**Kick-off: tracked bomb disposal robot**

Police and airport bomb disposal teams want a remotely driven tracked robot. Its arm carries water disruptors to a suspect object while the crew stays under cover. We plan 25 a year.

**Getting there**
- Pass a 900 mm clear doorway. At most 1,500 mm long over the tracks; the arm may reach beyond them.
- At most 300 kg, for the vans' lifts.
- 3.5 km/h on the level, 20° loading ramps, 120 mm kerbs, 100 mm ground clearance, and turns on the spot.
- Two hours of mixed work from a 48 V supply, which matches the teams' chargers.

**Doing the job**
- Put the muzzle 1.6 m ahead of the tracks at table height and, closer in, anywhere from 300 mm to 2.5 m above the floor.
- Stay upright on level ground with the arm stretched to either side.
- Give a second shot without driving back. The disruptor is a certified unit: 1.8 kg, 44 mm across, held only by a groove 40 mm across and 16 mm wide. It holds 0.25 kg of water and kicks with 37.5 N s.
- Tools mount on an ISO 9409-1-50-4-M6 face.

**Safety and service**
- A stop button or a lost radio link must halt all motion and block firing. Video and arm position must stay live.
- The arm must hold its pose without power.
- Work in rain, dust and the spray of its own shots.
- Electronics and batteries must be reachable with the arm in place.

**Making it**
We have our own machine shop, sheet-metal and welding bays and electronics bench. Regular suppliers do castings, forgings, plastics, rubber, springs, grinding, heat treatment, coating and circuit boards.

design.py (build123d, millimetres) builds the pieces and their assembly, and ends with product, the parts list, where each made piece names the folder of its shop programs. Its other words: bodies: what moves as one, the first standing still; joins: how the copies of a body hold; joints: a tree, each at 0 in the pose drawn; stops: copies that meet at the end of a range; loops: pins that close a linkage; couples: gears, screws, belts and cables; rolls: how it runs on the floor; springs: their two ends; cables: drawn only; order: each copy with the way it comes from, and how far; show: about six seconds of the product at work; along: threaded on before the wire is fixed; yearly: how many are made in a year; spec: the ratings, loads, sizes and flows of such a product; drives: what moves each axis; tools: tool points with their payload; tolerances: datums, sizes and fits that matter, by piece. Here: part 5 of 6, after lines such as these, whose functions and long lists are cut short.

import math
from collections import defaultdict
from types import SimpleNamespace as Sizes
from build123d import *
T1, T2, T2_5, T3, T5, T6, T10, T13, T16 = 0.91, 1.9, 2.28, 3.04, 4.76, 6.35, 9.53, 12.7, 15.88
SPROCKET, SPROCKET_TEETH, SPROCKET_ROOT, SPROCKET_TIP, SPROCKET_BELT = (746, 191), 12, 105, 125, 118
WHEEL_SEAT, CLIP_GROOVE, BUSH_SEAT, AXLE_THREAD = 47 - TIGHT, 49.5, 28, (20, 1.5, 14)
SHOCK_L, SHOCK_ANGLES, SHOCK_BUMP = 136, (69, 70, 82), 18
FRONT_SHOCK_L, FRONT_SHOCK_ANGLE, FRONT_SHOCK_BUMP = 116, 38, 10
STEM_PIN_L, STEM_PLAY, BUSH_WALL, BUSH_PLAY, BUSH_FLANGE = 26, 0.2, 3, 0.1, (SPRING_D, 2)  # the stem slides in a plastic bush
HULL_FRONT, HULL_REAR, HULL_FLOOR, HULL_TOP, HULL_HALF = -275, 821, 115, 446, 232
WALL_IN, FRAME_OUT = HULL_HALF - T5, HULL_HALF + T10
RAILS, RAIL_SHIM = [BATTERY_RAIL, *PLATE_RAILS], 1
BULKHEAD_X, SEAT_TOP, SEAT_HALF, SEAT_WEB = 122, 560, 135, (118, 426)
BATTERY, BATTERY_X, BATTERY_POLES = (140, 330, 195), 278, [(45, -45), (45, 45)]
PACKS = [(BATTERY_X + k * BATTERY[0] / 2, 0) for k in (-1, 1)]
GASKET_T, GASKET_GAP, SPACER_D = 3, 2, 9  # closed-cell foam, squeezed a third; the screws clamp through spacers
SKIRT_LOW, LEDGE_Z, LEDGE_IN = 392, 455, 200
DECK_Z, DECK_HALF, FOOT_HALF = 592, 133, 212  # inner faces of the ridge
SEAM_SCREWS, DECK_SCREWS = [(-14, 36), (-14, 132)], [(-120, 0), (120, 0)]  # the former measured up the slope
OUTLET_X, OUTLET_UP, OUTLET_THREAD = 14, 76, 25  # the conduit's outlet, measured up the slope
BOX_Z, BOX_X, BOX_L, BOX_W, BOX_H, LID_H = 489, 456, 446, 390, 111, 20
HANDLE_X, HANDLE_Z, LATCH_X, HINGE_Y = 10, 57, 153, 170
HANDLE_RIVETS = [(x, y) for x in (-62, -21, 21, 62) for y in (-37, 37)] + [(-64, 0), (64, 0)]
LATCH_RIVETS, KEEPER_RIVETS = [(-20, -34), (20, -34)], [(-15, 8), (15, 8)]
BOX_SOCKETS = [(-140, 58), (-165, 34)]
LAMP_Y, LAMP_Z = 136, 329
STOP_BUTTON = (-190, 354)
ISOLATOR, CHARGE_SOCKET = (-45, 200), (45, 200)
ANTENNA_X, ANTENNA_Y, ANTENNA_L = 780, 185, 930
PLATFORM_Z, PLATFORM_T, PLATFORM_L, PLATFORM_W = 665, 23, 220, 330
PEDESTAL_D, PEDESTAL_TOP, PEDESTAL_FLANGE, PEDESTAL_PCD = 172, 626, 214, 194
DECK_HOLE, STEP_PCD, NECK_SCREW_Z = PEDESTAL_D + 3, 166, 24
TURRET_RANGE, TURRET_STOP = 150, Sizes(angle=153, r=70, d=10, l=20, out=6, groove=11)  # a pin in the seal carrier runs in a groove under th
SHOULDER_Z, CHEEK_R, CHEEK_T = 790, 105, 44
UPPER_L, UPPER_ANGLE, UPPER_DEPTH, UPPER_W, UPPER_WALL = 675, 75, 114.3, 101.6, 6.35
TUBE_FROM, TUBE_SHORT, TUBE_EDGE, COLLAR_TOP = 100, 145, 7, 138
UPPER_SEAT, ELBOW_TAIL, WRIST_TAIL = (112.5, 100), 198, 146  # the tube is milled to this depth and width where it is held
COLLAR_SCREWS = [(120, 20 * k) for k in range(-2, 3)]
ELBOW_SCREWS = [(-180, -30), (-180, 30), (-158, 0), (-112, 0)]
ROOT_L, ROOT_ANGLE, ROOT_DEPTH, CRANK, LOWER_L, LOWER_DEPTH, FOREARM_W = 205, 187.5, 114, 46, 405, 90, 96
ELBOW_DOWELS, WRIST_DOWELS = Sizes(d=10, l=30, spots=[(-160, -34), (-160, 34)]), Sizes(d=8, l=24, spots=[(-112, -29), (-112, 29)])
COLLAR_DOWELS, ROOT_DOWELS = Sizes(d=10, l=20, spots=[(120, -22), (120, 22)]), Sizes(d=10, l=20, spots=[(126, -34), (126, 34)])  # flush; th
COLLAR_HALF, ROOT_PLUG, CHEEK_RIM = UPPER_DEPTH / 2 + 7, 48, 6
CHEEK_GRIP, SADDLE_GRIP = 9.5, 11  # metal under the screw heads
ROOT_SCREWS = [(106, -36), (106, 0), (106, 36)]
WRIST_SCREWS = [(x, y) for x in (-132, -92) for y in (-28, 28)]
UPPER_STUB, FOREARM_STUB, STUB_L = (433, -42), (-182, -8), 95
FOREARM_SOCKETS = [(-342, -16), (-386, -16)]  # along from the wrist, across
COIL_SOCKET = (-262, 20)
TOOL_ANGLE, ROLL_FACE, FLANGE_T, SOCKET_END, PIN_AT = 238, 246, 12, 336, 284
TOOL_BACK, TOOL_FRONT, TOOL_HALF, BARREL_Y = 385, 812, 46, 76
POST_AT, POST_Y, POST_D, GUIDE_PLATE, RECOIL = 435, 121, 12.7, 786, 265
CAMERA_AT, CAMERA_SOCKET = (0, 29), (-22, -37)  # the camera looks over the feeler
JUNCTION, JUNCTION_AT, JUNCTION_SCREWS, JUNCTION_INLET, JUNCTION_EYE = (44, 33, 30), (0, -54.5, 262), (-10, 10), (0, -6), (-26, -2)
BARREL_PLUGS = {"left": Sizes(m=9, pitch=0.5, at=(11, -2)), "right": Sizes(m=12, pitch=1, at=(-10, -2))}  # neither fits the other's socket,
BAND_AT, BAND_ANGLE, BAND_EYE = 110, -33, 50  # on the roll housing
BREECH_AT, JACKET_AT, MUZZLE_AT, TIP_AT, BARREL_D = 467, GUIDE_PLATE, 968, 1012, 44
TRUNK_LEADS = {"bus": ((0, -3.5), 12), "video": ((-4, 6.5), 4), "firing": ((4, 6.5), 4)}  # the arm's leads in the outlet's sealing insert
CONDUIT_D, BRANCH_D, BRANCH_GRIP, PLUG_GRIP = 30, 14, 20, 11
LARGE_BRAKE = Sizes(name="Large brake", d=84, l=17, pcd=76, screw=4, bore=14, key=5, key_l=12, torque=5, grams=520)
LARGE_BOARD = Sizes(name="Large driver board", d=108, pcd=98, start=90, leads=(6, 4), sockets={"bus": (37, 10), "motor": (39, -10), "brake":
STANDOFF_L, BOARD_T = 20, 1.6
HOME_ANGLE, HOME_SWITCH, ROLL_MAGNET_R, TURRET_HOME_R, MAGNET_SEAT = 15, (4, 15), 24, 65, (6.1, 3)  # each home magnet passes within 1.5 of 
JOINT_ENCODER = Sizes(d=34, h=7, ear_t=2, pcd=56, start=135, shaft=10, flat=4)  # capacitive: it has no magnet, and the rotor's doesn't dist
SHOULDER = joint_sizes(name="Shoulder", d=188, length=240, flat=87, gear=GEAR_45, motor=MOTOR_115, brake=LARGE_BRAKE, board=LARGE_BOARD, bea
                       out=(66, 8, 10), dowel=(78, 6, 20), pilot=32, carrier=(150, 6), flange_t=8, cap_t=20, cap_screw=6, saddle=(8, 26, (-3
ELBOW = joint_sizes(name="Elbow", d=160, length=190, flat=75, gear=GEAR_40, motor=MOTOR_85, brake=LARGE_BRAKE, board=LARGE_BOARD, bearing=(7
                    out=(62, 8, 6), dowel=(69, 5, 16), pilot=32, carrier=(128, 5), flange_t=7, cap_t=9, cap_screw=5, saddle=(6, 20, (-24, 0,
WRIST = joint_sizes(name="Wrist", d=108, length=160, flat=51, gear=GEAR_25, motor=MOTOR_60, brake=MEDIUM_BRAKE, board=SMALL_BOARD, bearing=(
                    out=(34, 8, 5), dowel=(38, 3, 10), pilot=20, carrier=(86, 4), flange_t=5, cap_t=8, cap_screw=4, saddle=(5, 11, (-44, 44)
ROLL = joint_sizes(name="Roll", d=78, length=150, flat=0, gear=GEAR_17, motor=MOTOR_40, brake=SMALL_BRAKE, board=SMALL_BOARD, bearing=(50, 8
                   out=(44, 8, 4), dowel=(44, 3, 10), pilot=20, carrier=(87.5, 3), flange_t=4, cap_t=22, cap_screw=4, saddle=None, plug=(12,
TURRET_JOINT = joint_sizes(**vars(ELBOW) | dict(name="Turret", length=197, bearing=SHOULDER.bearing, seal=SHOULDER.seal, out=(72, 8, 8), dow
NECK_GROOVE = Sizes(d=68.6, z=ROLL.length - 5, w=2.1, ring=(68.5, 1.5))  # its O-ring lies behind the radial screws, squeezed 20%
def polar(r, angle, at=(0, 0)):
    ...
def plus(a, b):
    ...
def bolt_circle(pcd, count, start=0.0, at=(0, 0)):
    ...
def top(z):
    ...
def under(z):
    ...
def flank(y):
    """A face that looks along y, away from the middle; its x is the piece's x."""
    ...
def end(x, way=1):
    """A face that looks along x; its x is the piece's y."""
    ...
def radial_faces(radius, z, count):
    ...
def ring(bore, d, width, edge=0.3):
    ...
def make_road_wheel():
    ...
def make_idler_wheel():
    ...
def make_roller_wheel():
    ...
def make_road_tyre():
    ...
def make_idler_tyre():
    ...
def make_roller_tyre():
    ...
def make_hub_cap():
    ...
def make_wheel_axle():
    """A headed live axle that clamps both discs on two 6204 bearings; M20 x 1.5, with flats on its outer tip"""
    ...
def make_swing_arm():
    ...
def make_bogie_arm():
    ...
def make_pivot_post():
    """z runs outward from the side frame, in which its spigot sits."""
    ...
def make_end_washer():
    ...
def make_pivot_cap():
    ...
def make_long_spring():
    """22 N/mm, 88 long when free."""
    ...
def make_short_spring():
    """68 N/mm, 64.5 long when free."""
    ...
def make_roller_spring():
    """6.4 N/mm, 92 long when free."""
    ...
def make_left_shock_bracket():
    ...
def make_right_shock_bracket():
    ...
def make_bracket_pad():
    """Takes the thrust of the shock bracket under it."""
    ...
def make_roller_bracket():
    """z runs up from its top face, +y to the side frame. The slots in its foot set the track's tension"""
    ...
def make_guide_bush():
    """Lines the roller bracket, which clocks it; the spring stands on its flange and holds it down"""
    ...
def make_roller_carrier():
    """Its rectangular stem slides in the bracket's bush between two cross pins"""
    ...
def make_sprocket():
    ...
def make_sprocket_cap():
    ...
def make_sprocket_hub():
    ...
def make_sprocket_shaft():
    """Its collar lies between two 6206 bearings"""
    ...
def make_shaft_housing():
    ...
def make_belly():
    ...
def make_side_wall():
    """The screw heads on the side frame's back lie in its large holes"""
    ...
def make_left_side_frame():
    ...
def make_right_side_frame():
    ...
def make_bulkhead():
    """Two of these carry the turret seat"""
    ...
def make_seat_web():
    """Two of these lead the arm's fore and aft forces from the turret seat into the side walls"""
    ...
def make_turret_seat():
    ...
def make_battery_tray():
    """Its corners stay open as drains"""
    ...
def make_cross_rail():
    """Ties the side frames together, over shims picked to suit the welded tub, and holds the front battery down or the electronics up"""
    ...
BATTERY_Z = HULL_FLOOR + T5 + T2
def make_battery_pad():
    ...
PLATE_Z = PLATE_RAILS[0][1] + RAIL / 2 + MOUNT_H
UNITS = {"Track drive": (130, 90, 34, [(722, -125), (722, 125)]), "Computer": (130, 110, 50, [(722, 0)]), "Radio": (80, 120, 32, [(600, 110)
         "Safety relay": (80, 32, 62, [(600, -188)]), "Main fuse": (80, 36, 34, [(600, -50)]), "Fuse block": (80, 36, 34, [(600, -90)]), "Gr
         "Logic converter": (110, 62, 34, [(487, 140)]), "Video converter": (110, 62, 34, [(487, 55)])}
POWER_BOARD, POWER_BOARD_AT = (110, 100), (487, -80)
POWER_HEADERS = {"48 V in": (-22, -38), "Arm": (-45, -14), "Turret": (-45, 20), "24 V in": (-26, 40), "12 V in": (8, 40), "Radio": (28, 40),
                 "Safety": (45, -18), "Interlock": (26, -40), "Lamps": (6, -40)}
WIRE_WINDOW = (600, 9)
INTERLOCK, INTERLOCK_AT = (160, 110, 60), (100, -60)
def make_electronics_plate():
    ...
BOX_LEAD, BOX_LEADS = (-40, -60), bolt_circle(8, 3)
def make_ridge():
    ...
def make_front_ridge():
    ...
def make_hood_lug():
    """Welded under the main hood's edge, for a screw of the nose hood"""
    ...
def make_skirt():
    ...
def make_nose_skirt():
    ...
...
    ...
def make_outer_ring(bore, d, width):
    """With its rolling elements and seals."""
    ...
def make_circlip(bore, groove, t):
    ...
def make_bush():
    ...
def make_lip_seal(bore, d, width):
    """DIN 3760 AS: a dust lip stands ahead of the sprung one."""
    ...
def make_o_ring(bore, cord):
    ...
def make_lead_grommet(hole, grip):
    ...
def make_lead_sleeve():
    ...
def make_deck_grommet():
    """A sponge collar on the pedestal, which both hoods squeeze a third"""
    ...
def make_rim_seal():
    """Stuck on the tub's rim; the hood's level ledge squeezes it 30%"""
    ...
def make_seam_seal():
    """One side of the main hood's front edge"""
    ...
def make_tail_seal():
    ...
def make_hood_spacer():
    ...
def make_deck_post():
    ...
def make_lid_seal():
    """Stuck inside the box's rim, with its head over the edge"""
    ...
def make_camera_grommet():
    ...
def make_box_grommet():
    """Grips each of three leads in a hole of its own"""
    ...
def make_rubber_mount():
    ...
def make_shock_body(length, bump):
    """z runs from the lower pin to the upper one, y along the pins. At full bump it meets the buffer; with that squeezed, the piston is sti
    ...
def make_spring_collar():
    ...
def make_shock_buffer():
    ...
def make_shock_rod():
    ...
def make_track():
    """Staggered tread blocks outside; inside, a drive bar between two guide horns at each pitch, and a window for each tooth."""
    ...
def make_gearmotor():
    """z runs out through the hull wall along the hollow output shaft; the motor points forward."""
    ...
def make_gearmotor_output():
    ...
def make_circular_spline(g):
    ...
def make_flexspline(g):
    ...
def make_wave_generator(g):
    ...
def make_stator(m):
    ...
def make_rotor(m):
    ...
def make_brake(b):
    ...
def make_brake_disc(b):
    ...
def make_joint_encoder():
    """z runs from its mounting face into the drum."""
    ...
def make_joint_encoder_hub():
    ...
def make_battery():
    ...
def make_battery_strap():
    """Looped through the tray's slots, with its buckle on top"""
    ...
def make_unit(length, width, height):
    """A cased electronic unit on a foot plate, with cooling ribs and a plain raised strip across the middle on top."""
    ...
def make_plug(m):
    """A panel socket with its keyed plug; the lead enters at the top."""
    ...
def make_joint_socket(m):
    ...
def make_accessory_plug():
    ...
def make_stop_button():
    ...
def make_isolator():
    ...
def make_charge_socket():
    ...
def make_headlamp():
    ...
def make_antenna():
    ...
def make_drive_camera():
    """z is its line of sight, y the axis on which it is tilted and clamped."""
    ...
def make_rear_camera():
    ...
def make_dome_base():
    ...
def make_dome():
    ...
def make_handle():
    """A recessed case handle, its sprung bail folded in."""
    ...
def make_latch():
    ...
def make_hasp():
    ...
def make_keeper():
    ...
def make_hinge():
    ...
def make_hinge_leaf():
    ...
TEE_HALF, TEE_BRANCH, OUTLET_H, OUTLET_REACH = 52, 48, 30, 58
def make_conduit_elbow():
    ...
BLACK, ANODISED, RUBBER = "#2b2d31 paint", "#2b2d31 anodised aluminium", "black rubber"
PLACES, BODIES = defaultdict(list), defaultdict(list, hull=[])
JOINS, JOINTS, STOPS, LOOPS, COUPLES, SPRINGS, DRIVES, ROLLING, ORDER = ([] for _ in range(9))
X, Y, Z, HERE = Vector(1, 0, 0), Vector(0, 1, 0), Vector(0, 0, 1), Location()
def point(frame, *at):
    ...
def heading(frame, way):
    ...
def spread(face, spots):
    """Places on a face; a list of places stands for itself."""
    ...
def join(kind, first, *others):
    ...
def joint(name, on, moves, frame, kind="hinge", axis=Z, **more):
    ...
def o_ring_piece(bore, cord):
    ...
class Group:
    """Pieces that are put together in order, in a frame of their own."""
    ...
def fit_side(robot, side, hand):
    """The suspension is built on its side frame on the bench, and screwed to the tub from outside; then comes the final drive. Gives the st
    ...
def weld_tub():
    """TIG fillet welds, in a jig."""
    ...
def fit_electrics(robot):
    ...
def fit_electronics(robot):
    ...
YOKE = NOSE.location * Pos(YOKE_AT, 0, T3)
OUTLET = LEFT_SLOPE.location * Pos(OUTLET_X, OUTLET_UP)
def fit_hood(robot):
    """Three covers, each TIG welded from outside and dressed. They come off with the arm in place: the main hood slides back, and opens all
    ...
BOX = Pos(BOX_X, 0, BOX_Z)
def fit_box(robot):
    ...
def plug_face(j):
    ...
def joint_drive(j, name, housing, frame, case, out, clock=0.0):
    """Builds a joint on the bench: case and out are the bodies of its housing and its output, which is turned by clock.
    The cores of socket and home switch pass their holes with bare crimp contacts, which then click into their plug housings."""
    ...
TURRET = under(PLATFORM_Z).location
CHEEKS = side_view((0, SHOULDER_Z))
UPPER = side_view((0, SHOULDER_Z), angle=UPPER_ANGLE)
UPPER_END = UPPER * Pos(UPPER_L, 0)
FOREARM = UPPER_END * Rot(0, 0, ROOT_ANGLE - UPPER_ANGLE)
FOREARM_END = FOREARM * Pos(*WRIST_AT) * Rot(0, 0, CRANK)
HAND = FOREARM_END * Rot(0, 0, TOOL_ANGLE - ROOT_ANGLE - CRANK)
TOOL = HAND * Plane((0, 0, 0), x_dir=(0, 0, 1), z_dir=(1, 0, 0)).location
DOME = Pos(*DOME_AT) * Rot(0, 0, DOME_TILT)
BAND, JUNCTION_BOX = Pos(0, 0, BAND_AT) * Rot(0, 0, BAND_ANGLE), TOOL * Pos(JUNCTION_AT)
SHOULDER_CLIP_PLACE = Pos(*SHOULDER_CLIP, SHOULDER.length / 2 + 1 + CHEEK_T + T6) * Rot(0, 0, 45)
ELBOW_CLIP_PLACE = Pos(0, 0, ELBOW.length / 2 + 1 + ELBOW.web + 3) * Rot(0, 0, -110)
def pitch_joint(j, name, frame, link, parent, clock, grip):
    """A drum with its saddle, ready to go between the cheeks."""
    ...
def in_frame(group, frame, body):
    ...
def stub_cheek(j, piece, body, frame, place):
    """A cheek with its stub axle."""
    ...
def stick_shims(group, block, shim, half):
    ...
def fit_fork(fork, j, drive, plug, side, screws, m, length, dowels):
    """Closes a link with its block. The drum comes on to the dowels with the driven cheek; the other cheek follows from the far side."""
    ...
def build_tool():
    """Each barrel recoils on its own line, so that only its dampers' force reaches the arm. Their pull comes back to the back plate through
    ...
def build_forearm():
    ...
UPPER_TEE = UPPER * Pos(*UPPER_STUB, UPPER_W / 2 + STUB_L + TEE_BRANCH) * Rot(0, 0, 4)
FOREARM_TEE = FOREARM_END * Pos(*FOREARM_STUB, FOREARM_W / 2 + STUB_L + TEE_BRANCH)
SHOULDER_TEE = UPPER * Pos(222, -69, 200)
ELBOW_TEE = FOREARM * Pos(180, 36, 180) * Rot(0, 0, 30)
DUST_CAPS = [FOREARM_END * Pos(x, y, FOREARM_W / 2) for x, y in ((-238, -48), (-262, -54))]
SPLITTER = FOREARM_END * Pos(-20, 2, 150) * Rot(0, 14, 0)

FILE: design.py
def fit_turret(robot):
    """Turret and shoulder go on before the hood, while a straight driver reaches the cheeks' screws from below."""
    joint("turret", "hull", "turret", Pos(0, 0, PLATFORM_Z - 18), range=[-TURRET_RANGE, TURRET_RANGE])
    joint("shoulder", "turret", "upper arm", UPPER, range=[-65, 115])
    robot.take(joint_drive(TURRET_JOINT, "turret", "Pedestal", TURRET, "hull", "turret"), Z)
    robot.screws(8, 25, top(SEAT_TOP + 12), bolt_circle(PEDESTAL_PCD, 12, 15))
    join("glue", robot.put("Deck grommet", Pos(0, 0, DECK_Z - 4), Z, 100), "Pedestal-1")
    robot.put_all("Deck post", spread(top(SEAT_TOP), DECK_SCREWS))
    robot.screws(3, 6, top(PEDESTAL_TOP), bolt_circle(STEP_PCD, 12, 15))
    for face in radial_faces(TURRET_JOINT.d / 2, PLATFORM_Z - NECK_SCREW_Z, 6):
        robot.screws(4, 8, face, kind="Button")
    table = Group("platform", "turret", Pos(0, 0, PLATFORM_Z))
    platform = table.put("Platform")
    join("glue", platform, table.put("Home magnet", under(MAGNET_SEAT[1]).location * Pos(*TURRET_HOME), -Z))
    STOPS.extend({"joint": "turret", "at": way * TURRET_STOP.angle, "between": [platform, f"Dowel {TURRET_STOP.d}x{TURRET_STOP.l}-1"]} for way in (-1, 1))
    table.dowels(platform, FOOT_DOWEL_D, 20, top(PLATFORM_T), FOOT_DOWELS, 10)
    robot.take(table, Z)
    robot.screws(TURRET_JOINT.out[2], 25, top(PLATFORM_Z + PLATFORM_T - TURRET_JOINT.out[2] - 1), output_screws(TURRET_JOINT), "turret")

    shoulder = pitch_joint(SHOULDER, "shoulder", UPPER, "upper arm", "turret", -UPPER_ANGLE, TUBE_FROM - SHOULDER.flat)
    bench, half = in_frame(shoulder, CHEEKS, "turret"), SHOULDER.length / 2
    left, right = Pos(0, 0, half + 1), Pos(0, 0, -half) * Rot(0, 180, 0)
    bench.put("Shoulder cheek", right, -Z)
    bench.screws(SHOULDER.out[2], 30, right * Pos(0, 0, SHOULDER.web), output_screws(SHOULDER))
    bench.take(stub_cheek(SHOULDER, "Shoulder cheek", "turret", CHEEKS, left), Z)
    for place in (left, right):
        bench.put("Shoulder cover", place * Pos(0, 0, CHEEK_T), place.z_axis.direction)
        bench.screws(4, 12, place * Pos(0, 0, CHEEK_T + T6), bolt_circle(COVER_PCD, 6), kind="Countersunk")
    robot.take(shoulder, Z)
    robot.screws(8, 35, under(PLATFORM_Z + 8.5), [(x, -y) for x, y in FOOT_SCREWS], "turret")
    for way, spots in ((-Y, FOOT_SCREWS[:4]), (Y, FOOT_SCREWS[4:])):
        robot.put_all("Lock nut M8", spread(top(PLATFORM_Z + PLATFORM_T + 8), spots), [Z * 14, way * 60], body="turret")


def fit_arm(robot):
    joint("elbow", "upper arm", "forearm", FOREARM, range=[-190, 20])
    joint("wrist", "forearm", "wrist", HAND, range=[-94.5, 85.5])
    joint("wrist roll", "wrist", "tool", TOOL * Pos(0, 0, ROLL_FACE - 16), range=[-180, 180])
    upper, elbow_fork = in_frame(robot, UPPER, "upper arm"), in_frame(robot, UPPER_END, "upper arm")
    upper.put("Upper arm", HERE, X)
    for face in (top(SHOULDER.saddle_half), under(-SHOULDER.saddle_half)):
        upper.screws(6, 14, face, COLLAR_SCREWS, kind="Button")
    for y in (-COLLAR_HALF, COLLAR_HALF):
        upper.dowels("Shoulder saddle-1", COLLAR_DOWELS.d, COLLAR_DOWELS.l, flank(y), COLLAR_DOWELS.spots, COLLAR_DOWELS.l)
    fit_fork(elbow_fork, ELBOW, pitch_joint(ELBOW, "elbow", FOREARM, "forearm", "upper arm", UPPER_ANGLE - ROOT_ANGLE, SADDLE_GRIP), UPPER_PLUG, UPPER_SEAT[1] / 2, ELBOW_SCREWS, 8, 30, ELBOW_DOWELS)

    forearm, wrist_fork = in_frame(robot, FOREARM, "forearm"), in_frame(robot, FOREARM_END, "forearm")
    stick_shims(forearm, "Elbow saddle-1", "Root shim", FOREARM_PLUG)
    forearm.take(build_forearm(), X)
    for face in (top(FOREARM_W / 2), under(-FOREARM_W / 2)):
        forearm.screws(6, 14, face, ROOT_SCREWS, kind="Button")
        forearm.dowels("Elbow saddle-1", ROOT_DOWELS.d, ROOT_DOWELS.l, face, ROOT_DOWELS.spots, ROOT_DOWELS.l)
    fit_fork(wrist_fork, WRIST, pitch_joint(WRIST, "wrist", HAND, "wrist", "forearm", ROOT_ANGLE + CRANK - TOOL_ANGLE, SADDLE_GRIP), FOREARM_PLUG, FOREARM_W / 2, WRIST_SCREWS, 6, 25, WRIST_DOWELS)

    roll = joint_drive(ROLL, "wrist roll", "Roll housing", HAND * ROLL_PLACE, "wrist", "tool")
    join("clamp", roll.put("Lead band", BAND, Z), "Roll housing-1")
    roll.put(o_ring_piece(*NECK_GROOVE.ring), Pos(0, 0, NECK_GROOVE.z), in_place="opened")
    hand = in_frame(robot, TOOL, "tool")
    hand.take(roll, Z)
    for face in neck_screws(ROLL.d / 2):
        robot.screws(4, 8, roll.frame * face.location, body="wrist", kind="Button")
    flange = hand.put("Tool flange", Pos(0, 0, ROLL_FACE), Z)
    hand.screws(4, 12, top(SOCKET_AT - 6), output_screws(ROLL))
    join("press", hand.put("Flange dowel", Pos(*FLANGE_DOWEL, SOCKET_AT - 10), Z), flange)
    hand.put("Tool socket", HERE, Z)
    hand.screws(6, 40, top(SOCKET_AT + 30), FLANGE_SCREWS)
    hand.take(build_tool(), Z, 80)
    in_frame(robot, TOOL * end(38).location * Pos(0, PIN_AT), "tool").o_ring(10, 1, 0, 1)
    hand.put_all("Locking pin", spread(end(38), [(0, PIN_AT)]))
    box, (_, high, long) = in_frame(robot, JUNCTION_BOX, "tool"), JUNCTION
    box.put("Junction box", HERE, -Y)
    box.screws(4, 40, flank(-high / 2), [(x, long / 2) for x in JUNCTION_SCREWS])
    for side, plug in BARREL_PLUGS.items():
        box.put(f"{side.title()} barrel plug", Pos(*plug.at, long), Z, 20)
    box.put("Small plug", Pos(*JUNCTION_INLET) * under(0).location, -Z, 20)

    for name, place, body in (("shoulder clip", CHEEKS * SHOULDER_CLIP_PLACE, "turret"), ("elbow clip", UPPER_END * ELBOW_CLIP_PLACE, "upper arm")):
        robot.put("Conduit clip", place, -Y, body=name)
        robot.put("Clip pin", place * Pos(0, 0, CLIP_H), -Y, body=body)
        joint(name, body, name, place * Pos(0, 0, CLIP_H / 2), slack=True)
    for place, body in ((UPPER_TEE, "upper arm"), (FOREARM_TEE, "forearm")):
        robot.put("Branch stub", place * Pos(0, 0, -TEE_BRANCH - STUB_L), -Y, body=body)
        robot.put("Tee", place, -Y, body=body)
    for piece, start, tee, fixed, fitting, free, way, body in (("Shoulder conduit", SHOULDER_TEE, "Tee-1", UPPER_TEE, "Reducing tee", SHOULDER_TEE, -1, "upper arm"),
                                                               ("Elbow conduit", ELBOW_TEE, "Tee-2", FOREARM_TEE, "Reducing tee", ELBOW_TEE, -1, "forearm"),
                                                               ("Wrist conduit", FOREARM_TEE, "Tee-2", FOREARM_TEE, "Splitter", SPLITTER, 1, "forearm")):
        hose = robot.put(piece, start, fixed.x_axis.direction * way, 50, body)
        join("snap", hose, tee, robot.put(fitting, free, free.x_axis.direction * way, 50, body))
    for name, bodies in (("Large", ("upper arm", "forearm")), ("Branch", ("wrist", "wrist"))):
        for place, body in zip(PLACES[f"{name} socket"], bodies):
            robot.put_all(f"{name} plug", [place], travel=15, body=body)
    robot.put_all("Dust cap", DUST_CAPS, body="forearm")


def build_robot():
    robot = weld_tub()
    tracks = fit_side(robot, "left", 1) + fit_side(robot, "right", -1)
    fit_electrics(robot)
    fit_electronics(robot)
    fit_turret(robot)
    fit_hood(robot)
    fit_box(robot)
    fit_arm(robot)
    ORDER.extend(robot.steps + tracks)


build_robot()


# ---------------------------------------------------------------- Wiring

CABLES, RED, GREY, YELLOW, CONDUIT = [], "red rubber", "grey rubber", "yellow rubber", "#2b2d31 plastic"


def via(body, frame, at=(0, 0, 0), way=None):
    return body, Vector(point(frame, *at)), None if way is None else Vector(heading(frame, way))


def in_hull(x, y, z, way=None):
    return via("hull", HERE, (x, y, z), way)


def cable(d, *marks, finish=RUBBER):
    """Where no direction is given, the cable runs evenly between its neighbours."""
    through = []
    for k, (body, at, way) in enumerate(marks):
        way = (at - marks[k - 1][1]).normalized() + (marks[k + 1][1] - at).normalized() if way is None else way
        through.append([body, [round(v, 1) for v in at], [round(v, 3) for v in way.normalized()]])
    CABLES.append({"d": d, "finish": finish, "through": through})


def backward(marks):
    return [(body, at, None if way is None else -way) for body, at, way in reversed(marks)]


def joint_frame(j, frame):
    return frame * Pos(0, 0, -j.length / 2)


def joint_plug(j, frame, body):
    return via(body, joint_frame(j, frame), (plug_face(j) + 3.75 * j.plug[0] - PLUG_GRIP, 0, j.plug[1]), -X)


def wire_conduit():
    """The clips swivel and let the conduit slide, so all 400 between the tees share the elbow's bend: R80 at the tightest."""
    run = lambda body, tee: [via(body, tee, (x, 0, 0), X) for x in (-TEE_HALF, TEE_HALF)]
    clip = lambda body, place: [via(body, place, (x, CLIP_OFFSET, CLIP_H), X) for x in (-10, 10)]
    branch = lambda body, tee: via(body, tee, (0, 0, BRANCH_GRIP - TEE_BRANCH), -Z)
    cable(CONDUIT_D, via("hull", OUTLET, (-32, 0, OUTLET_H), -X), via("hull", OUTLET, (-OUTLET_REACH - 2, 0, OUTLET_H), -X), in_hull(-133, -260, 500), in_hull(-228, -338, 432, (-1, -0.6, -0.1)),
          in_hull(-282, -375, 500), in_hull(-190, -315, 642), *clip("shoulder clip", CHEEKS * SHOULDER_CLIP_PLACE), run("upper arm", SHOULDER_TEE)[0], finish=CONDUIT)
    cable(CONDUIT_D, run("upper arm", UPPER_TEE)[1], via("upper arm", HERE, (202, -178, 1375)), *backward(clip("elbow clip", UPPER_END * ELBOW_CLIP_PLACE)),
          via("forearm", HERE, (106, -162, 1455)), run("forearm", ELBOW_TEE)[0], finish=CONDUIT)
    cable(17, *run("upper arm", SHOULDER_TEE), *run("upper arm", UPPER_TEE))
    cable(17, *run("forearm", ELBOW_TEE), *run("forearm", FOREARM_TEE), via("forearm", SPLITTER, (-TEE_HALF, 0, 0), X), via("forearm", SPLITTER, (-8, 0, 0), X))
    cable(BRANCH_D, branch("upper arm", SHOULDER_TEE), via("upper arm", UPPER, (210, -25, 98)), joint_plug(SHOULDER, UPPER, "upper arm"))
    cable(BRANCH_D, branch("forearm", ELBOW_TEE), via("forearm", FOREARM, (190, 14, 92)), joint_plug(ELBOW, FOREARM, "forearm"))
    # The wrist's branch bows outward, with the slack to keep R50 at both ends of the wrist's range
    cable(BRANCH_D, via("forearm", SPLITTER, (44 - BRANCH_GRIP, -14, 0), X), via("wrist", HAND, (116, -30, 172), X), via("wrist", HAND, (172, -20, 116), (0, 0.3, -1)),
          via("wrist", HAND, (116, -1, 60), (-1, 0, -0.1)), joint_plug(WRIST, HAND, "wrist"))
    cable(BRANCH_D, via("forearm", SPLITTER, (44 - BRANCH_GRIP, 14, 0), X), via("wrist", HERE, (-267, -158, 954)), via("wrist", HERE, (-323, -170, 892)),
          joint_plug(ROLL, HAND * ROLL_PLACE * Pos(0, 0, ROLL.length / 2), "wrist"))


def coiled(bodies, start, bow, stop, turns, radius):
    """A coiled lead along a bow in the hand's frame, from one body to the next."""
    start, bow, stop, marks = Vector(start), Vector(bow), Vector(stop), []
    for k in range(4 * turns + 1):
        t, angle = k / (4 * turns), 90 * k
        centre, ahead = start * (1 - t) ** 2 + bow * 2 * t * (1 - t) + stop * t * t, (bow - start) * (1 - t) + (stop - bow) * t
        across = HAND * Plane(centre, x_dir=ahead.cross(Z), z_dir=ahead).location
        marks.append(via(bodies[t >= 0.5], across, (*polar(radius, angle), 0), (*polar(1, angle + 90), 0.2)))
    return marks


def wire_forearm():
    face, foot = FOREARM * FOREARM_TOP.location, FOREARM * DOME * DOME_FOOT.location
    for k, spot in enumerate([*FOREARM_SOCKETS, COIL_SOCKET]):
        lane = polar(2.5, 120 * k)
        cable(4, via("forearm", FOREARM_TEE, (0, 0, 0), -Z), via("forearm", FOREARM_TEE, (*lane, -TEE_BRANCH - STUB_L - 8), -Z), via("forearm", face, (spot[0] + 25, spot[1], -36)),
              via("forearm", face, (*spot, -6), Z), finish=GREY)
    cable(7, via("forearm", face, (*FOREARM_SOCKETS[1], 72), Z), via("forearm", HERE, (-120, 30, 1520)), via("forearm", HERE, (-30, 60, 1522)), via("forearm", HERE, (38, 80, 1535)),
          via("forearm", foot, (-30, 0, -70)), via("forearm", foot, (0, 0, 0), Z))
    for spot, place in zip(FOREARM_SOCKETS, DUST_CAPS):
        cable(2, via("forearm", face, (spot[0], spot[1] + 13, 41), Y), via("forearm", FOREARM_END, (spot[0] + 40, -66, 55)), via("forearm", place, (-12, 0, 6), X), finish="stainless steel")


def wire_tool():
    """The screened firing lead and the camera's lead are cables of their own, one coiled inside the other. Both stay behind the barrels' reach."""
    face, hand = FOREARM * FOREARM_TOP.location, lambda *at, way=None: via("tool", TOOL, at, way)

    def down_the_wrist(radius, eye):
        grip = [via("wrist", HAND * ROLL_PLACE * BAND, (eye, 0, z), -Z) for z in (8, -8)]
        return [*coiled(("forearm", "wrist"), (-225, -86, 36), (-10, -85, 170), (96, -42, 62), 19, radius), *grip, *coiled(("wrist", "tool"), (156, -50, 50), (175, -52, 50), (194, -52, 48), 7, radius)]

    cable(5, via("forearm", face, (*COIL_SOCKET, 45), Z), *down_the_wrist(15, BAND_EYE), hand(46, 0, 197, way=-Y), hand(24, -46, 194), via("tool", JUNCTION_BOX, (*JUNCTION_INLET, -45), Z))
    cable(3, via("forearm", face, (*FOREARM_SOCKETS[0], 72), Z), via("forearm", face, (COIL_SOCKET[0] - 30, 0, 78)), *down_the_wrist(9, BAND_EYE + 6), hand(46, 0, 191, way=-Y), hand(0, -45, 191, way=-X),
          *[via("tool", JUNCTION_BOX, (*JUNCTION_EYE, z), Z) for z in (-40, 25)], hand(*CAMERA_SOCKET, TOOL_BACK - 30, way=Z))
    cable(3, hand(*CAMERA_SOCKET, TOOL_BACK + 6, way=Z), hand(0, 0, 560), hand(*CAMERA_AT, GUIDE_PLATE + T10 - 20, way=Z))
    for (side, plug), (x, y) in zip(BARREL_PLUGS.items(), BARRELS):  # each barrel's lead hangs in a loop that takes up the recoil
        cable(3, via("tool", JUNCTION_BOX, (*plug.at, JUNCTION[2] + 3.75 * plug.m), Z), hand(0.45 * x, -60, 358, way=X * x), hand(0.85 * x, -58, 328, way=(x / BARREL_Y, 0.5, -1)), hand(x, -26, 308, way=Y),
              hand(x, y, 340, way=Z), via(f"{side} disruptor", TOOL, (x, y, BREECH_AT), Z))


def wire_joint(j, frame, body):
    """From the driver board to stator, brake and home switch or joint encoder, and from the plug to the board."""
    (bus, phases), (spots, _) = j.board.leads, lead_holes(j)
    x, edge, deck = spots[0][0], j.board.d / 2 - 5, j.z_board + BOARD_T + 4
    at = lambda x, y, z, way=None: via(body, frame, (x, y, z), way)
    socket = lambda name, way: at(*j.board.sockets[name], deck, way)
    cable(phases, socket("motor", X), at(x, 0.6, deck - 8, -Z), at(x, 0.6, j.z_rear + 2, -Z), at(j.motor.d / 2 - 4, 0, j.z_rear - 3.2, -X), finish=RED)
    cable(2, socket("brake", X), at((edge + x) / 2 + 2, -8, deck - 8, -Z), at(j.brake.d / 2 - 1, -8, j.z_brake + 8, -X), finish=GREY)
    if j is ROLL or body == "hull":
        lane = -phases / 2 - 0.1
        slant = [at(*HOME_WAY[0], HOME_MOUTH.z_dir)] if j is TURRET_JOINT else []
        cable(1.4, at(*(home_tip(j) + Z * HOME_SWITCH[1]), Z), *slant, at(*home_spot(j), j.z_spline, Z), at(*home_spot(j), j.z_case + j.flange_t + 8, Z), at(x, lane, j.z_rear, Z), at(x, lane, deck - 8, Z),
              at(x - 6, j.board.sockets["home"][1] / 3, deck + 4), socket("home", (-1, 0, -1)), finish=GREY)
    else:
        x_home, y_home = j.board.sockets["home"]
        outward = Vector(x_home, y_home).normalized()
        cable(1.4, at(*(encoder_face(j).offset(JOINT_ENCODER.ear_t).origin + outward * JOINT_ENCODER.d / 2), outward), socket("home", -Z), finish=GREY)
    if j is ROLL:  # six single cores turn side by side in the gap round the motor, and are sleeved from there on
        for k in range(6):
            y = 1.3 * (k - 2.5)
            cable(1.2, at(plug_face(j) - 6, y, j.plug[1], -X), at(x, y, j.plug[1] + 5.5, Z), at(*polar(1.2, 60 * k, spots[1]), j.plug[1] + 28, Z), finish=GREY)
        cable(bus, at(*spots[1], j.plug[1] + 28, Z), at(*spots[1], j.z_brake + 1, Z), at(x + 0.5, 9, deck - 6, Z), socket("bus", -X))
    elif body != "hull":
        cable(bus, at(j.flat - 6, 0, j.plug[1], -X), socket("bus", -X))


def wire_hull():
    """The loom under the hood"""
    deck = PLATE_Z + T5

    def socket(name, offset, k=0):
        _, _, high, spots = UNITS[name]
        return [in_hull(spots[k][0], spots[k][1] + offset, deck + high, Z)]

    def header(name):
        return [in_hull(*plus(POWER_BOARD_AT, POWER_HEADERS[name]), deck + STANDOFF_L + BOARD_T + 10, Z)]

    def below(dx, dy):
        return [in_hull(WIRE_WINDOW[0] + dx, WIRE_WINDOW[1] + dy, z, Z) for z in (PLATE_Z - 20, deck + 30)]

    def lead(d, a, b, high=410, finish=RUBBER):
        """Arches from one end's marks over to the other's."""
        middle = (a[-1][1] + b[-1][1]) / 2
        cable(d, *a, in_hull(middle.X, middle.Y, high), *backward(b), finish=finish)

    def forward(y, z):
        return [in_hull(x, y, z, X) for x in (-BULKHEAD_X - 20, BULKHEAD_X + 20)]

    def alongside(lane, z):
        """Along the left wall, clear of the batteries' way out."""
        return [in_hull(x, -BATTERY[1] / 2 - lane, z, way) for x, way in ((BATTERY_X - 10, X), (BATTERY_X + BATTERY[0], (1, 0.6, 0)))]

    def trunk(name, lift):
        """From its own hole in the conduit's outlet."""
        hole = [via("hull", OUTLET, (*TRUNK_LEADS[name][0], z), -Z) for z in (OUTLET_H - 10, -12)]
        return [*hole, in_hull(52, -146, 484 + lift), in_hull(BULKHEAD_X, -184, 466 + lift, X), *alongside(42, 420 + lift)]

    rear = lambda spot, dz=0: [in_hull(HULL_REAR - 36, spot[0], spot[1] + dz, -X)]
    for k, side in enumerate((-1, 1)):
        positive, negative = ([in_hull(*plus(PACKS[k], pole), BATTERY_Z + BATTERY[2] + 12, Z)] for pole in BATTERY_POLES)
        lead(8, positive, socket("Main fuse", -9), 425 - 15 * k, RED)
        lead(8, negative, socket("Ground bar", 10 * side), 420 - 30 * k)
        lead(6, socket("Ground bar", 4 * side), socket("Track drive", -34, k), 440)
        lead(6, socket("Contactor", -18, 1), socket("Track drive", -20, k), 420 + 20 * k, RED)
        lead(4, socket("Safety relay", 4 * k), socket("Contactor", 0, k), 395, YELLOW)
        lead(3, socket("Safety relay", 8), socket("Track drive", 24, k), 430, YELLOW)
        for d, along, offset, dx in ((8, 235, 0, 26), (5, 285, 16, -26)):
            motor = [in_hull(SPROCKET[0] - along, side * (WALL_IN - 120), SPROCKET[1], Y * -side)]
            lead(d, motor + below(dx, 24 * side), socket("Track drive", offset, k), 395, "orange rubber" if d > 5 else "green rubber")
        lead(4, socket("Computer", 46 * side), socket("Track drive", 32, k), 400, GREY)
        lead(4, socket("Radio", 20 + 25 * side), [in_hull(ANTENNA_X, side * ANTENNA_Y, LEDGE_Z - 16, -Z), in_hull(ANTENNA_X - 35, side * (ANTENNA_Y - 10), 412)], 420)
        lead(4, [in_hull(HULL_FRONT + 36, side * LAMP_Y, LAMP_Z, X), *forward(60 * side, 385), *alongside(25 + 6 * k, 370)], header("Lamps"), 392)
    lead(8, socket("Main fuse", 9), rear(ISOLATOR, 5) + below(0, -22), 385, RED)
    lead(8, rear(ISOLATOR, -5) + below(-12, -8), socket("Contactor", 18), 425, RED)
    lead(4, rear(CHARGE_SOCKET, 3) + below(6, 20), socket("Fuse block", 12), 398, RED)
    lead(4, socket("Fuse block", 8), socket("Main fuse", 9), 365, RED)
    lead(4, rear(CHARGE_SOCKET, -3) + below(-6, 20), socket("Ground bar", 0), 375)
    lead(4, socket("Contactor", 18), socket("Fuse block", 4), 385, RED)
    for k, (name, volts) in enumerate((("Logic converter", "24 V in"), ("Video converter", "12 V in"))):
        lead(4, socket("Fuse block", -4 * k), socket(name, 18), 435, RED)
        lead(4, socket("Ground bar", 0), socket(name, 8), 375)
        lead(4, socket(name, -18), header(volts), 385)
    lead(8, socket("Contactor", -18), socket("Contactor", 18, 1), 412, RED)
    lead(4, socket("Contactor", -18, 1), socket("Fuse block", -12), 405, RED)
    lead(3, socket("Fuse block", 2), header("Standby in"), 398, RED)
    lead(4, socket("Fuse block", -8), header("48 V in"), 415, RED)
    lead(4, socket("Ground bar", 0), header("48 V in"), 380)
    lead(5, socket("Safety relay", -4), header("Safety"), 402)
    lead(3, socket("Safety relay", 11), socket("Radio", 20), 440, GREY)
    lead(5, rear(STOP_BUTTON) + [in_hull(700, -190, 385)], socket("Safety relay", -9), 410, YELLOW)
    lead(4, socket("Computer", -28), header("Computer"), 445)
    lead(4, socket("Radio", -45), header("Radio"), 420)
    lead(5, socket("Computer", 28), socket("Radio", -25), 408, GREY)
    lead(3, socket("Computer", 10), [in_hull(*REAR_CAMERA_AT, LEDGE_Z - 16, -Z)], 395, GREY)
    lead(4, [via("hull", YOKE, (0, 0, 20), -Z), via("hull", YOKE, (0, 0, -12), -Z), in_hull(-170, 10, 470), *forward(20, 400), *alongside(25, 405)], socket("Computer", -10), 462, GREY)
    lead(LARGE_BOARD.leads[0], [via("hull", TURRET, (*LARGE_BOARD.sockets["bus"], TURRET_JOINT.z_board + 7), -X), via("hull", TURRET, (8, 4, TURRET_JOINT.length), Z), in_hull(60, -20, 430, X), in_hull(BULKHEAD_X + 20, -30, 425, X), *alongside(25, 390)], header("Turret"), 415)
    lead(TRUNK_LEADS["bus"][1], trunk("bus", 0), header("Arm"), 405)
    lead(4, trunk("video", -10), socket("Computer", -19), 450, GREY)
    for k, (end_marks, high) in enumerate(((trunk("firing", 10), 452), (header("Interlock"), 410), (socket("Computer", 0), 430))):
        hole = plus(BOX_LEADS[k], plus((BOX_X, 0), BOX_LEAD))
        unit = via("hull", BOX, (INTERLOCK_AT[0], INTERLOCK_AT[1] + 15 * k, T2 + INTERLOCK[2]), Z)
        lead(4, [unit, via("hull", BOX, (30, BOX_LEAD[1] + 8 * k, 100)), in_hull(*hole, BOX_Z + 20, -Z), in_hull(*hole, BOX_Z - 8, -Z)], end_marks, high, GREY)
    for k, (y, z) in enumerate(BOX_SOCKETS):
        unit = via("hull", BOX, (INTERLOCK_AT[0], INTERLOCK_AT[1] - 25 - 15 * k, T2 + INTERLOCK[2]), Z)
        lead(4, [unit], [via("hull", BOX, (BOX_L / 2 - 6, y, z), -X)], BOX_Z + 90, GREY)


def stay_lid():
    """Two wire stays, 440 long, come taut as the lid reaches its stop and take the hand's force off the hinges."""
    for side in (-1, 1):
        wall, lane = side * (BOX_W / 2 - T2 - 2), side * (BOX_W / 2 - 24)
        low, high = plus((HANDLE_X, HANDLE_Z), HANDLE_RIVETS[1]), plus((LATCH_X, BOX_H), KEEPER_RIVETS[0])
        cable(2, via("hull", BOX, (low[0], wall, low[1]), (-1, -side, 0)), via("hull", BOX, (-140, lane, 62), -X), via("lid", BOX, (-140, lane, 96), X),
              via("lid", BOX, (high[0], wall, high[1]), (1, 0.2 * side, 0)), finish="stainless steel")


wire_conduit()
wire_forearm()
wire_tool()
wire_hull()
wire_joint(TURRET_JOINT, TURRET, "hull")
wire_joint(SHOULDER, joint_frame(SHOULDER, UPPER), "upper arm")
wire_joint(ELBOW, joint_frame(ELBOW, FOREARM), "forearm")
wire_joint(WRIST, joint_frame(WRIST, HAND), "wrist")
wire_joint(ROLL, HAND * ROLL_PLACE, "wrist")
stay_lid()


def copies(name, piece):
    return [place * piece for place in PLACES[name]]


if __name__ == "__main__":
    assembly = Compound(children=[
        *copies("Belly", make_belly()),  # Belly
        *copies("Side wall", make_side_wall()),  # Side wall
        *copies("Clinch nut M6", make_clinch_nut(6)),  # Clinch nut M6
        *copies("Battery tray", make_battery_tray()),  # Battery tray
        *copies("Bulkhead", make_bulkhead()),  # Bulkhead
        *copies("Seat web", make_seat_web()),  # Seat web
        *copies("Turret seat", make_turret_seat()),  # Turret seat
        *copies("Left side frame", make_left_side_frame()),  # Left side frame
        *copies("Pivot post", make_pivot_post()),  # Pivot post
        *copies("Post washer", ring(17, 45, 6)),  # Post washer
        *copies("Cap screw M16x35", make_cap_screw(16, 35)),  # Cap screw M16x35
        *copies("Bogie arm", make_bogie_arm()),  # Bogie arm
        *copies("Pivot bush", make_bush()),  # Pivot bush
        *copies("Bearing 6204 inner ring", make_inner_ring(20, 47, 14)),  # Bearing 6204 inner ring
        *copies("Bearing 6204 outer ring", make_outer_ring(20, 47, 14)),  # Bearing 6204 outer ring
        *copies("Wheel circlip", make_circlip(47, CLIP_GROOVE, 1.75)),  # Wheel circlip
        *copies("Front shock body", make_shock_body(FRONT_SHOCK_L, FRONT_SHOCK_BUMP)),  # Front shock body
        *copies("Front shock rod", make_shock_rod()),  # Front shock rod
        *copies("Front shock buffer", make_shock_buffer()),  # Front shock buffer
        *copies("Short spring", make_short_spring()),  # Short spring
        *copies("Spring collar", make_spring_collar()),  # Spring collar
        *copies("Collar screw", make_set_screw(3, 6)),  # Collar screw
        *copies("Shock pin", make_shoulder_screw(30)),  # Shock pin
        *copies("Lock nut M6", make_nut(6, 10, 7)),  # Lock nut M6

        *copies("Idler wheel", make_idler_wheel()),  # Idler wheel
        *copies("Idler tyre", make_idler_tyre()),  # Idler tyre
        *copies("Wheel axle", make_wheel_axle()),  # Wheel axle
        *copies("Axle nut", make_nut(20, 30, 10)),  # Axle nut
        *copies("Hub cap", make_hub_cap()),  # Hub cap
        *copies("Cap screw M4x35", make_cap_screw(4, 35)),  # Cap screw M4x35
        *copies("Road wheel", make_road_wheel()),  # Road wheel
        *copies("Road tyre", make_road_tyre()),  # Road tyre
        *copies("End washer", make_end_washer()),  # End washer
        *copies("Button screw M8x20", make_button_screw(8, 20)),  # Button screw M8x20
        *copies("Pivot cap", make_pivot_cap()),  # Pivot cap
        *copies("Button screw M4x12", make_button_screw(4, 12)),  # Button screw M4x12
        *copies("Left shock bracket", make_left_shock_bracket()),  # Left shock bracket
        *copies("Cap screw M8x25", make_cap_screw(8, 25)),  # Cap screw M8x25
        *copies("Swing arm", make_swing_arm()),  # Swing arm
        *copies("Shock body", make_shock_body(SHOCK_L, SHOCK_BUMP)),  # Shock body
        *copies("Shock rod", make_shock_rod()),  # Shock rod
        *copies("Shock buffer", make_shock_buffer()),  # Shock buffer
        *copies("Long spring", make_long_spring()),  # Long spring
        *copies("Roller carrier", make_roller_carrier()),  # Roller carrier
        *copies("Roller wheel", make_roller_wheel()),  # Roller wheel
        *copies("Roller tyre", make_roller_tyre()),  # Roller tyre
        *copies("Stop pin", make_dowel(5, STEM_PIN_L)),  # Stop pin
        *copies("Roller spring", make_roller_spring()),  # Roller spring
        *copies("Guide bush", make_guide_bush()),  # Guide bush
        *copies("Roller bracket", make_roller_bracket()),  # Roller bracket
        *copies("Washer M8", ring(8.4, 16, 1.6, 0.1)),  # Washer M8
        *copies("Button screw M6x20", make_button_screw(6, 20)),  # Button screw M6x20
        *copies("Bracket pad", make_bracket_pad()),  # Bracket pad
        *copies("Button screw M6x25", make_button_screw(6, 25)),  # Button screw M6x25
        *copies("Sprocket shaft", make_sprocket_shaft()),  # Sprocket shaft
        *copies("Shaft housing", make_shaft_housing()),  # Shaft housing
        *copies("Bearing 6206 inner ring", make_inner_ring(30, 62, 16)),  # Bearing 6206 inner ring
        *copies("Bearing 6206 outer ring", make_outer_ring(30, 62, 16)),  # Bearing 6206 outer ring
        *copies("Key 8x32", make_key(8, 32)),  # Key 8x32
        *copies("Drive circlip", make_circlip(62, 65, 2)),  # Drive circlip
        *copies("Drive seal", make_lip_seal(40, 62, 7)),  # Drive seal
        *copies("Gearmotor", make_gearmotor()),  # Gearmotor
        *copies("Gearmotor output", make_gearmotor_output()),  # Gearmotor output
        *copies("Cap screw M8x35", make_cap_screw(8, 35)),  # Cap screw M8x35
        *copies("Sprocket hub", make_sprocket_hub()),  # Sprocket hub
        *copies("Sprocket", make_sprocket()),  # Sprocket
        *copies("Track", make_track()),  # Track
        *copies("Sprocket cap", make_sprocket_cap()),  # Sprocket cap
        *copies("Button screw M10x35", make_button_screw(10, 35)),  # Button screw M10x35
        *copies("Right side frame", make_right_side_frame()),  # Right side frame
        *copies("Right shock bracket", make_right_shock_bracket()),  # Right shock bracket
        *copies("Headlamp", make_headlamp()),  # Headlamp
        *copies("Panel nut M22", make_nut(22, 27, 4)),  # Panel nut M22
        *copies("Isolator", make_isolator()),  # Isolator
        *copies("Charge socket", make_charge_socket()),  # Charge socket
        *copies("Battery", make_battery()),  # Battery
        *copies("Battery strap", make_battery_strap()),  # Battery strap
        *copies("Cross rail", make_cross_rail()),  # Cross rail
        *copies("Battery pad", make_battery_pad()),  # Battery pad
        *copies("Rail shim", ring(9, 15, RAIL_SHIM, 0.1)),  # Rail shim
        *copies("Button screw M8x30", make_button_screw(8, 30)),  # Button screw M8x30
        *copies("Electronics plate", make_electronics_plate()),  # Electronics plate
        *copies("Track drive", make_unit(*UNITS["Track drive"][:3])),  # Track drive
        *copies("Cap screw M4x8", make_cap_screw(4, 8)),  # Cap screw M4x8
        *copies("Computer", make_unit(*UNITS["Computer"][:3])),  # Computer
        *copies("Radio", make_unit(*UNITS["Radio"][:3])),  # Radio
        *copies("Contactor", make_unit(*UNITS["Contactor"][:3])),  # Contactor
        *copies("Safety relay", make_unit(*UNITS["Safety relay"][:3])),  # Safety relay
        *copies("Main fuse", make_unit(*UNITS["Main fuse"][:3])),  # Main fuse
        *copies("Fuse block", make_unit(*UNITS["Fuse block"][:3])),  # Fuse block
        *copies("Ground bar", make_unit(*UNITS["Ground bar"][:3])),  # Ground bar
        *copies("Logic converter", make_unit(*UNITS["Logic converter"][:3])),  # Logic converter
        *copies("Video converter", make_unit(*UNITS["Video converter"][:3])),  # Video converter
        *copies("Standoff", make_standoff()),  # Standoff
        *copies("Power board", make_power_board()),  # Power board
        *copies("Cap screw M3x6", make_cap_screw(3, 6)),  # Cap screw M3x6
        *copies("Rubber mount", make_rubber_mount()),  # Rubber mount
        *copies("Cap screw M6x12", make_cap_screw(6, 12)),  # Cap screw M6x12
        *copies("Stop button", make_stop_button()),  # Stop button
        *copies("Elbow rotor shaft", make_elbow_rotor_shaft()),  # Elbow rotor shaft
        *copies("Elbow rotor", make_rotor(ELBOW.motor)),  # Elbow rotor
        *copies("Bearing 6902 inner ring", make_inner_ring(15, 28, 7)),  # Bearing 6902 inner ring
        *copies("Bearing 6902 outer ring", make_outer_ring(15, 28, 7)),  # Bearing 6902 outer ring
        *copies("Key 5x12", make_key(5, 12)),  # Key 5x12
        *copies("Encoder magnet", make_magnet()),  # Encoder magnet
        *copies("Elbow motor case", make_elbow_motor_case()),  # Elbow motor case
        *copies("Elbow stator", make_stator(ELBOW.motor)),  # Elbow stator
        *copies("Elbow wave generator", make_wave_generator(ELBOW.gear)),  # Elbow wave generator
        *copies("Shaft washer M5", make_washer(5)),  # Shaft washer M5
        *copies("Cap screw M5x10", make_cap_screw(5, 10)),  # Cap screw M5x10
        *copies("Pedestal", make_pedestal()),  # Pedestal
        *copies("Turret output hub", make_turret_output_hub()),  # Turret output hub
        *copies("Crossed rollers 80x120x16 inner ring", make_inner_ring(80, 120, 16)),  # Crossed rollers 80x120x16 inner ring
        *copies("Crossed rollers 80x120x16 outer ring", make_outer_ring(80, 120, 16)),  # Crossed rollers 80x120x16 outer ring
        *copies("Dowel 6x20", make_dowel(6, 20)),  # Dowel 6x20
        *copies("Turret clamp disc", make_turret_clamp_disc()),  # Turret clamp disc
        *copies("Turret seal carrier", make_turret_seal_carrier()),  # Turret seal carrier
        *copies("Seal 90x110x12", make_lip_seal(90, 110, 12)),  # Seal 90x110x12
        *copies("Dowel 10x20", make_dowel(10, 20)),  # Dowel 10x20
        *copies("Home switch", make_home_switch()),  # Home switch
        *copies("Lead sleeve", make_lead_sleeve()),  # Lead sleeve
        *copies("O-ring 120x1.5", make_o_ring(120, 1.5)),  # O-ring 120x1.5
        *copies("Cap screw M6x20", make_cap_screw(6, 20)),  # Cap screw M6x20
        *copies("Elbow flexspline", make_flexspline(ELBOW.gear)),  # Elbow flexspline
        *copies("Cap screw M10x25", make_cap_screw(10, 25)),  # Cap screw M10x25
        *copies("Elbow circular spline", make_circular_spline(ELBOW.gear)),  # Elbow circular spline
        *copies("Cap screw M6x35", make_cap_screw(6, 35)),  # Cap screw M6x35
        *copies("Elbow end shield", make_elbow_end_shield()),  # Elbow end shield
        *copies("Lead grommet 10x8", make_lead_grommet(10, 8)),  # Lead grommet 10x8
        *copies("Cap screw M6x100", make_cap_screw(6, 100)),  # Cap screw M6x100
        *copies("Large brake", make_brake(LARGE_BRAKE)),  # Large brake
        *copies("Large brake disc", make_brake_disc(LARGE_BRAKE)),  # Large brake disc
        *copies("Cap screw M4x20", make_cap_screw(4, 20)),  # Cap screw M4x20
        *copies("Large driver board", make_large_driver_board()),  # Large driver board
        *copies("O-ring 136x1.5", make_o_ring(136, 1.5)),  # O-ring 136x1.5
        *copies("Elbow end cap", make_elbow_end_cap()),  # Elbow end cap
        *copies("Cap screw M5x12", make_cap_screw(5, 12)),  # Cap screw M5x12
        *copies("Deck grommet", make_deck_grommet()),  # Deck grommet
        *copies("Deck post", make_deck_post()),  # Deck post
        *copies("Button screw M4x8", make_button_screw(4, 8)),  # Button screw M4x8
        *copies("Platform", make_platform()),  # Platform
        *copies("Home magnet", make_magnet()),  # Home magnet
        *copies("Shoulder rotor shaft", make_shoulder_rotor_shaft()),  # Shoulder rotor shaft
        *copies("Shoulder rotor", make_rotor(SHOULDER.motor)),  # Shoulder rotor
        *copies("Bearing 6904 inner ring", make_inner_ring(20, 37, 9)),  # Bearing 6904 inner ring
        *copies("Bearing 6904 outer ring", make_outer_ring(20, 37, 9)),  # Bearing 6904 outer ring
        *copies("Shoulder motor case", make_shoulder_motor_case()),  # Shoulder motor case
        *copies("Shoulder stator", make_stator(SHOULDER.motor)),  # Shoulder stator
        *copies("Shoulder wave generator", make_wave_generator(SHOULDER.gear)),  # Shoulder wave generator
        *copies("Shaft washer M6", make_washer(6)),  # Shaft washer M6
        *copies("Cap screw M6x10", make_cap_screw(6, 10)),  # Cap screw M6x10
        *copies("Key 6x20", make_key(6, 20)),  # Key 6x20
        *copies("Shoulder drum", make_shoulder_drum()),  # Shoulder drum
        *copies("Shoulder output hub", make_shoulder_output_hub()),  # Shoulder output hub
        *copies("Shoulder clamp disc", make_shoulder_clamp_disc()),  # Shoulder clamp disc
        *copies("Shoulder seal carrier", make_shoulder_seal_carrier()),  # Shoulder seal carrier
        *copies("Shoulder flexspline", make_flexspline(SHOULDER.gear)),  # Shoulder flexspline
        *copies("Cap screw M12x30", make_cap_screw(12, 30)),  # Cap screw M12x30
        *copies("Shoulder circular spline", make_circular_spline(SHOULDER.gear)),  # Shoulder circular spline
        *copies("Cap screw M8x40", make_cap_screw(8, 40)),  # Cap screw M8x40
        *copies("Large socket", make_joint_socket(16)),  # Large socket
        *copies("Shoulder end shield", make_shoulder_end_shield()),  # Shoulder end shield
        *copies("Lead grommet 10x10", make_lead_grommet(10, 10)),  # Lead grommet 10x10
        *copies("Cap screw M8x110", make_cap_screw(8, 110)),  # Cap screw M8x110
        *copies("O-ring 156x1.5", make_o_ring(156, 1.5)),  # O-ring 156x1.5
        *copies("Shoulder end cap", make_shoulder_end_cap()),  # Shoulder end cap
        *copies("Joint encoder", make_joint_encoder()),  # Joint encoder
        *copies("Joint encoder hub", make_joint_encoder_hub()),  # Joint encoder hub
        *copies("Cap screw M6x25", make_cap_screw(6, 25)),  # Cap screw M6x25
        *copies("Shoulder saddle", make_shoulder_saddle()),  # Shoulder saddle
        *copies("Shoulder cheek", make_shoulder_cheek()),  # Shoulder cheek
        *copies("Cap screw M10x30", make_cap_screw(10, 30)),  # Cap screw M10x30
        *copies("Shoulder stub axle", make_shoulder_stub_axle()),  # Shoulder stub axle
        *copies("Shoulder cover", make_shoulder_cover()),  # Shoulder cover
        *copies("Countersunk screw M4x12", make_countersunk_screw(4, 12)),  # Countersunk screw M4x12
        *copies("Lock nut M8", make_nut(8, 13, 9.2)),  # Lock nut M8
        *copies("Tail deck", make_tail_deck()),  # Tail deck
        *copies("Rear skirt", make_rear_skirt()),  # Rear skirt
        *copies("Rear camera", make_rear_camera()),  # Rear camera
        *copies("Panel nut M16", make_nut(16, 21, 4)),  # Panel nut M16
        *copies("Antenna", make_antenna()),  # Antenna
        *copies("Rim seal", make_rim_seal()),  # Rim seal
        *copies("Ridge", make_ridge()),  # Ridge
        *copies("Step plate", make_step_plate()),  # Step plate
        *copies("Box shelf", make_box_shelf()),  # Box shelf
        *copies("Tail plate", make_tail_plate()),  # Tail plate
        *copies("Skirt", make_skirt()),  # Skirt
        *copies("Hood lug", make_hood_lug()),  # Hood lug
        *copies("Clinch nut M5", make_clinch_nut(5)),  # Clinch nut M5
        *copies("Conduit elbow", make_conduit_elbow()),  # Conduit elbow
        *copies("Panel nut M25", make_nut(OUTLET_THREAD, 30, 4)),  # Panel nut M25
        *copies("Seam seal", make_seam_seal()),  # Seam seal
        *copies("Tail seal", make_tail_seal()),  # Tail seal
        *copies("Front ridge", make_front_ridge()),  # Front ridge
        *copies("Nose skirt", make_nose_skirt()),  # Nose skirt
        *copies("Front ledge", make_front_ledge()),  # Front ledge
        *copies("Front skirt", make_front_skirt()),  # Front skirt
        *copies("Nose plate", make_nose_plate()),  # Nose plate
        *copies("Nose foot", make_nose_foot()),  # Nose foot
        *copies("Nose cheek", make_nose_cheek()),  # Nose cheek
        *copies("Camera yoke", make_camera_yoke()),  # Camera yoke
        *copies("Button screw M5x14", make_button_screw(5, 14)),  # Button screw M5x14
        *copies("Lock nut M5", make_nut(5, 8, 6.2)),  # Lock nut M5
        *copies("Camera grommet", make_camera_grommet()),  # Camera grommet
        *copies("Drive camera", make_drive_camera()),  # Drive camera
        *copies("Button screw M6x12", make_button_screw(6, 12)),  # Button screw M6x12
        *copies("Button screw M5x10", make_button_screw(5, 10)),  # Button screw M5x10
        *copies("Hood spacer", make_hood_spacer()),  # Hood spacer
        *copies("Box", make_box()),  # Box
        *copies("Box side", make_box_side()),  # Box side
        *copies("Lid", make_lid()),  # Lid
        *copies("Lid side", make_lid_side()),  # Lid side
        *copies("Handle gasket", make_handle_gasket()),  # Handle gasket
        *copies("Handle", make_handle()),  # Handle
        *copies("Handle rivet", make_rivet(4.2)),  # Handle rivet
        *copies("Small plug", make_plug(12)),  # Small plug
        *copies("Panel nut M12", make_nut(12, 17, 4)),  # Panel nut M12
        *copies("Box grommet", make_box_grommet()),  # Box grommet
        *copies("Tool interlock", make_unit(*INTERLOCK)),  # Tool interlock
        *copies("Cap screw M4x12", make_cap_screw(4, 12)),  # Cap screw M4x12
        *copies("Lock nut M4", make_nut(4, 7, 5)),  # Lock nut M4
        *copies("Lid seal", make_lid_seal()),  # Lid seal
        *copies("Hatch gasket", make_hatch_gasket()),  # Hatch gasket
        *copies("Gasket spacer", ring(4.3, SPACER_D, GASKET_GAP, 0.1)),  # Gasket spacer
        *copies("Hinge", make_hinge()),  # Hinge
        *copies("Hinge leaf", make_hinge_leaf()),  # Hinge leaf
        *copies("Rivet", make_rivet(3.4)),  # Rivet
        *copies("Keeper", make_keeper()),  # Keeper
        *copies("Latch", make_latch()),  # Latch
        *copies("Hasp", make_hasp()),  # Hasp
        *copies("Upper arm", make_upper_arm()),  # Upper arm
        *copies("Button screw M6x14", make_button_screw(6, 14)),  # Button screw M6x14
        *copies("Elbow drum", make_elbow_drum()),  # Elbow drum
        *copies("Elbow output hub", make_elbow_output_hub()),  # Elbow output hub
        *copies("Crossed rollers 70x100x13 inner ring", make_inner_ring(70, 100, 13)),  # Crossed rollers 70x100x13 inner ring
        *copies("Crossed rollers 70x100x13 outer ring", make_outer_ring(70, 100, 13)),  # Crossed rollers 70x100x13 outer ring
        *copies("Dowel 5x16", make_dowel(5, 16)),  # Dowel 5x16
        *copies("Elbow clamp disc", make_elbow_clamp_disc()),  # Elbow clamp disc
        *copies("Elbow seal carrier", make_elbow_seal_carrier()),  # Elbow seal carrier
        *copies("Seal 80x95x8", make_lip_seal(80, 95, 8)),  # Seal 80x95x8
        *copies("O-ring 100x1.5", make_o_ring(100, 1.5)),  # O-ring 100x1.5
        *copies("Cap screw M5x16", make_cap_screw(5, 16)),  # Cap screw M5x16
        *copies("Elbow saddle", make_elbow_saddle()),  # Elbow saddle
        *copies("Elbow block", make_elbow_block()),  # Elbow block
        *copies("Elbow shim", make_elbow_shim()),  # Elbow shim
        *copies("Dowel 10x30", make_dowel(10, 30)),  # Dowel 10x30
        *copies("Elbow drive cheek", make_elbow_drive_cheek()),  # Elbow drive cheek
        *copies("Cap screw M6x16", make_cap_screw(6, 16)),  # Cap screw M6x16
        *copies("Elbow bearing cheek", make_elbow_bearing_cheek()),  # Elbow bearing cheek
        *copies("Elbow stub axle", make_elbow_stub_axle()),  # Elbow stub axle
        *copies("Cap screw M8x30", make_cap_screw(8, 30)),  # Cap screw M8x30
        *copies("Root shim", make_root_shim()),  # Root shim
        *copies("Right forearm side", make_right_forearm_side()),  # Right forearm side
        *copies("Top web", make_top_web()),  # Top web
        *copies("Lower web", make_lower_web()),  # Lower web
        *copies("Left forearm side", make_left_forearm_side()),  # Left forearm side
        *copies("Guard eye", make_guard_eye()),  # Guard eye
        *copies("Guard rib", make_guard_rib()),  # Guard rib
        *copies("Guard hoop", make_guard_hoop()),  # Guard hoop
        *copies("Guard nut", make_nut(4, 7, 3.2)),  # Guard nut
        *copies("Dome bracket", make_dome_bracket()),  # Dome bracket
        *copies("Dome base", make_dome_base()),  # Dome base
        *copies("Dome", make_dome()),  # Dome
        *copies("Button screw M4x10", make_button_screw(4, 10)),  # Button screw M4x10
        *copies("Accessory plug", make_accessory_plug()),  # Accessory plug
        *copies("Wrist rotor shaft", make_wrist_rotor_shaft()),  # Wrist rotor shaft
        *copies("Wrist rotor", make_rotor(WRIST.motor)),  # Wrist rotor
        *copies("Bearing 6801 inner ring", make_inner_ring(12, 21, 5)),  # Bearing 6801 inner ring
        *copies("Bearing 6801 outer ring", make_outer_ring(12, 21, 5)),  # Bearing 6801 outer ring
        *copies("Key 2x8", make_key(2, 8)),  # Key 2x8
        *copies("Wrist motor case", make_wrist_motor_case()),  # Wrist motor case
        *copies("Wrist stator", make_stator(WRIST.motor)),  # Wrist stator
        *copies("Wrist wave generator", make_wave_generator(WRIST.gear)),  # Wrist wave generator
        *copies("Shaft washer M3", make_washer(3)),  # Shaft washer M3
        *copies("Key 4x10", make_key(4, 10)),  # Key 4x10
        *copies("Wrist drum", make_wrist_drum()),  # Wrist drum
        *copies("Wrist output hub", make_wrist_output_hub()),  # Wrist output hub
        *copies("Crossed rollers 40x65x10 inner ring", make_inner_ring(40, 65, 10)),  # Crossed rollers 40x65x10 inner ring
        *copies("Crossed rollers 40x65x10 outer ring", make_outer_ring(40, 65, 10)),  # Crossed rollers 40x65x10 outer ring
        *copies("Dowel 3x10", make_dowel(3, 10)),  # Dowel 3x10
        *copies("Wrist clamp disc", make_wrist_clamp_disc()),  # Wrist clamp disc
        *copies("Wrist seal carrier", make_wrist_seal_carrier()),  # Wrist seal carrier
        *copies("Seal 45x58x7", make_lip_seal(45, 58, 7)),  # Seal 45x58x7
        *copies("O-ring 65x1.5", make_o_ring(65, 1.5)),  # O-ring 65x1.5
        *copies("Cap screw M4x14", make_cap_screw(4, 14)),  # Cap screw M4x14
        *copies("Wrist flexspline", make_flexspline(WRIST.gear)),  # Wrist flexspline
        *copies("Wrist circular spline", make_circular_spline(WRIST.gear)),  # Wrist circular spline
        *copies("Cap screw M4x25", make_cap_screw(4, 25)),  # Cap screw M4x25
        *copies("Branch socket", make_joint_socket(12)),  # Branch socket
        *copies("Wrist end shield", make_wrist_end_shield()),  # Wrist end shield
        *copies("Lead grommet 5.5x6", make_lead_grommet(5.5, 6)),  # Lead grommet 5.5x6
        *copies("Cap screw M4x80", make_cap_screw(4, 80)),  # Cap screw M4x80
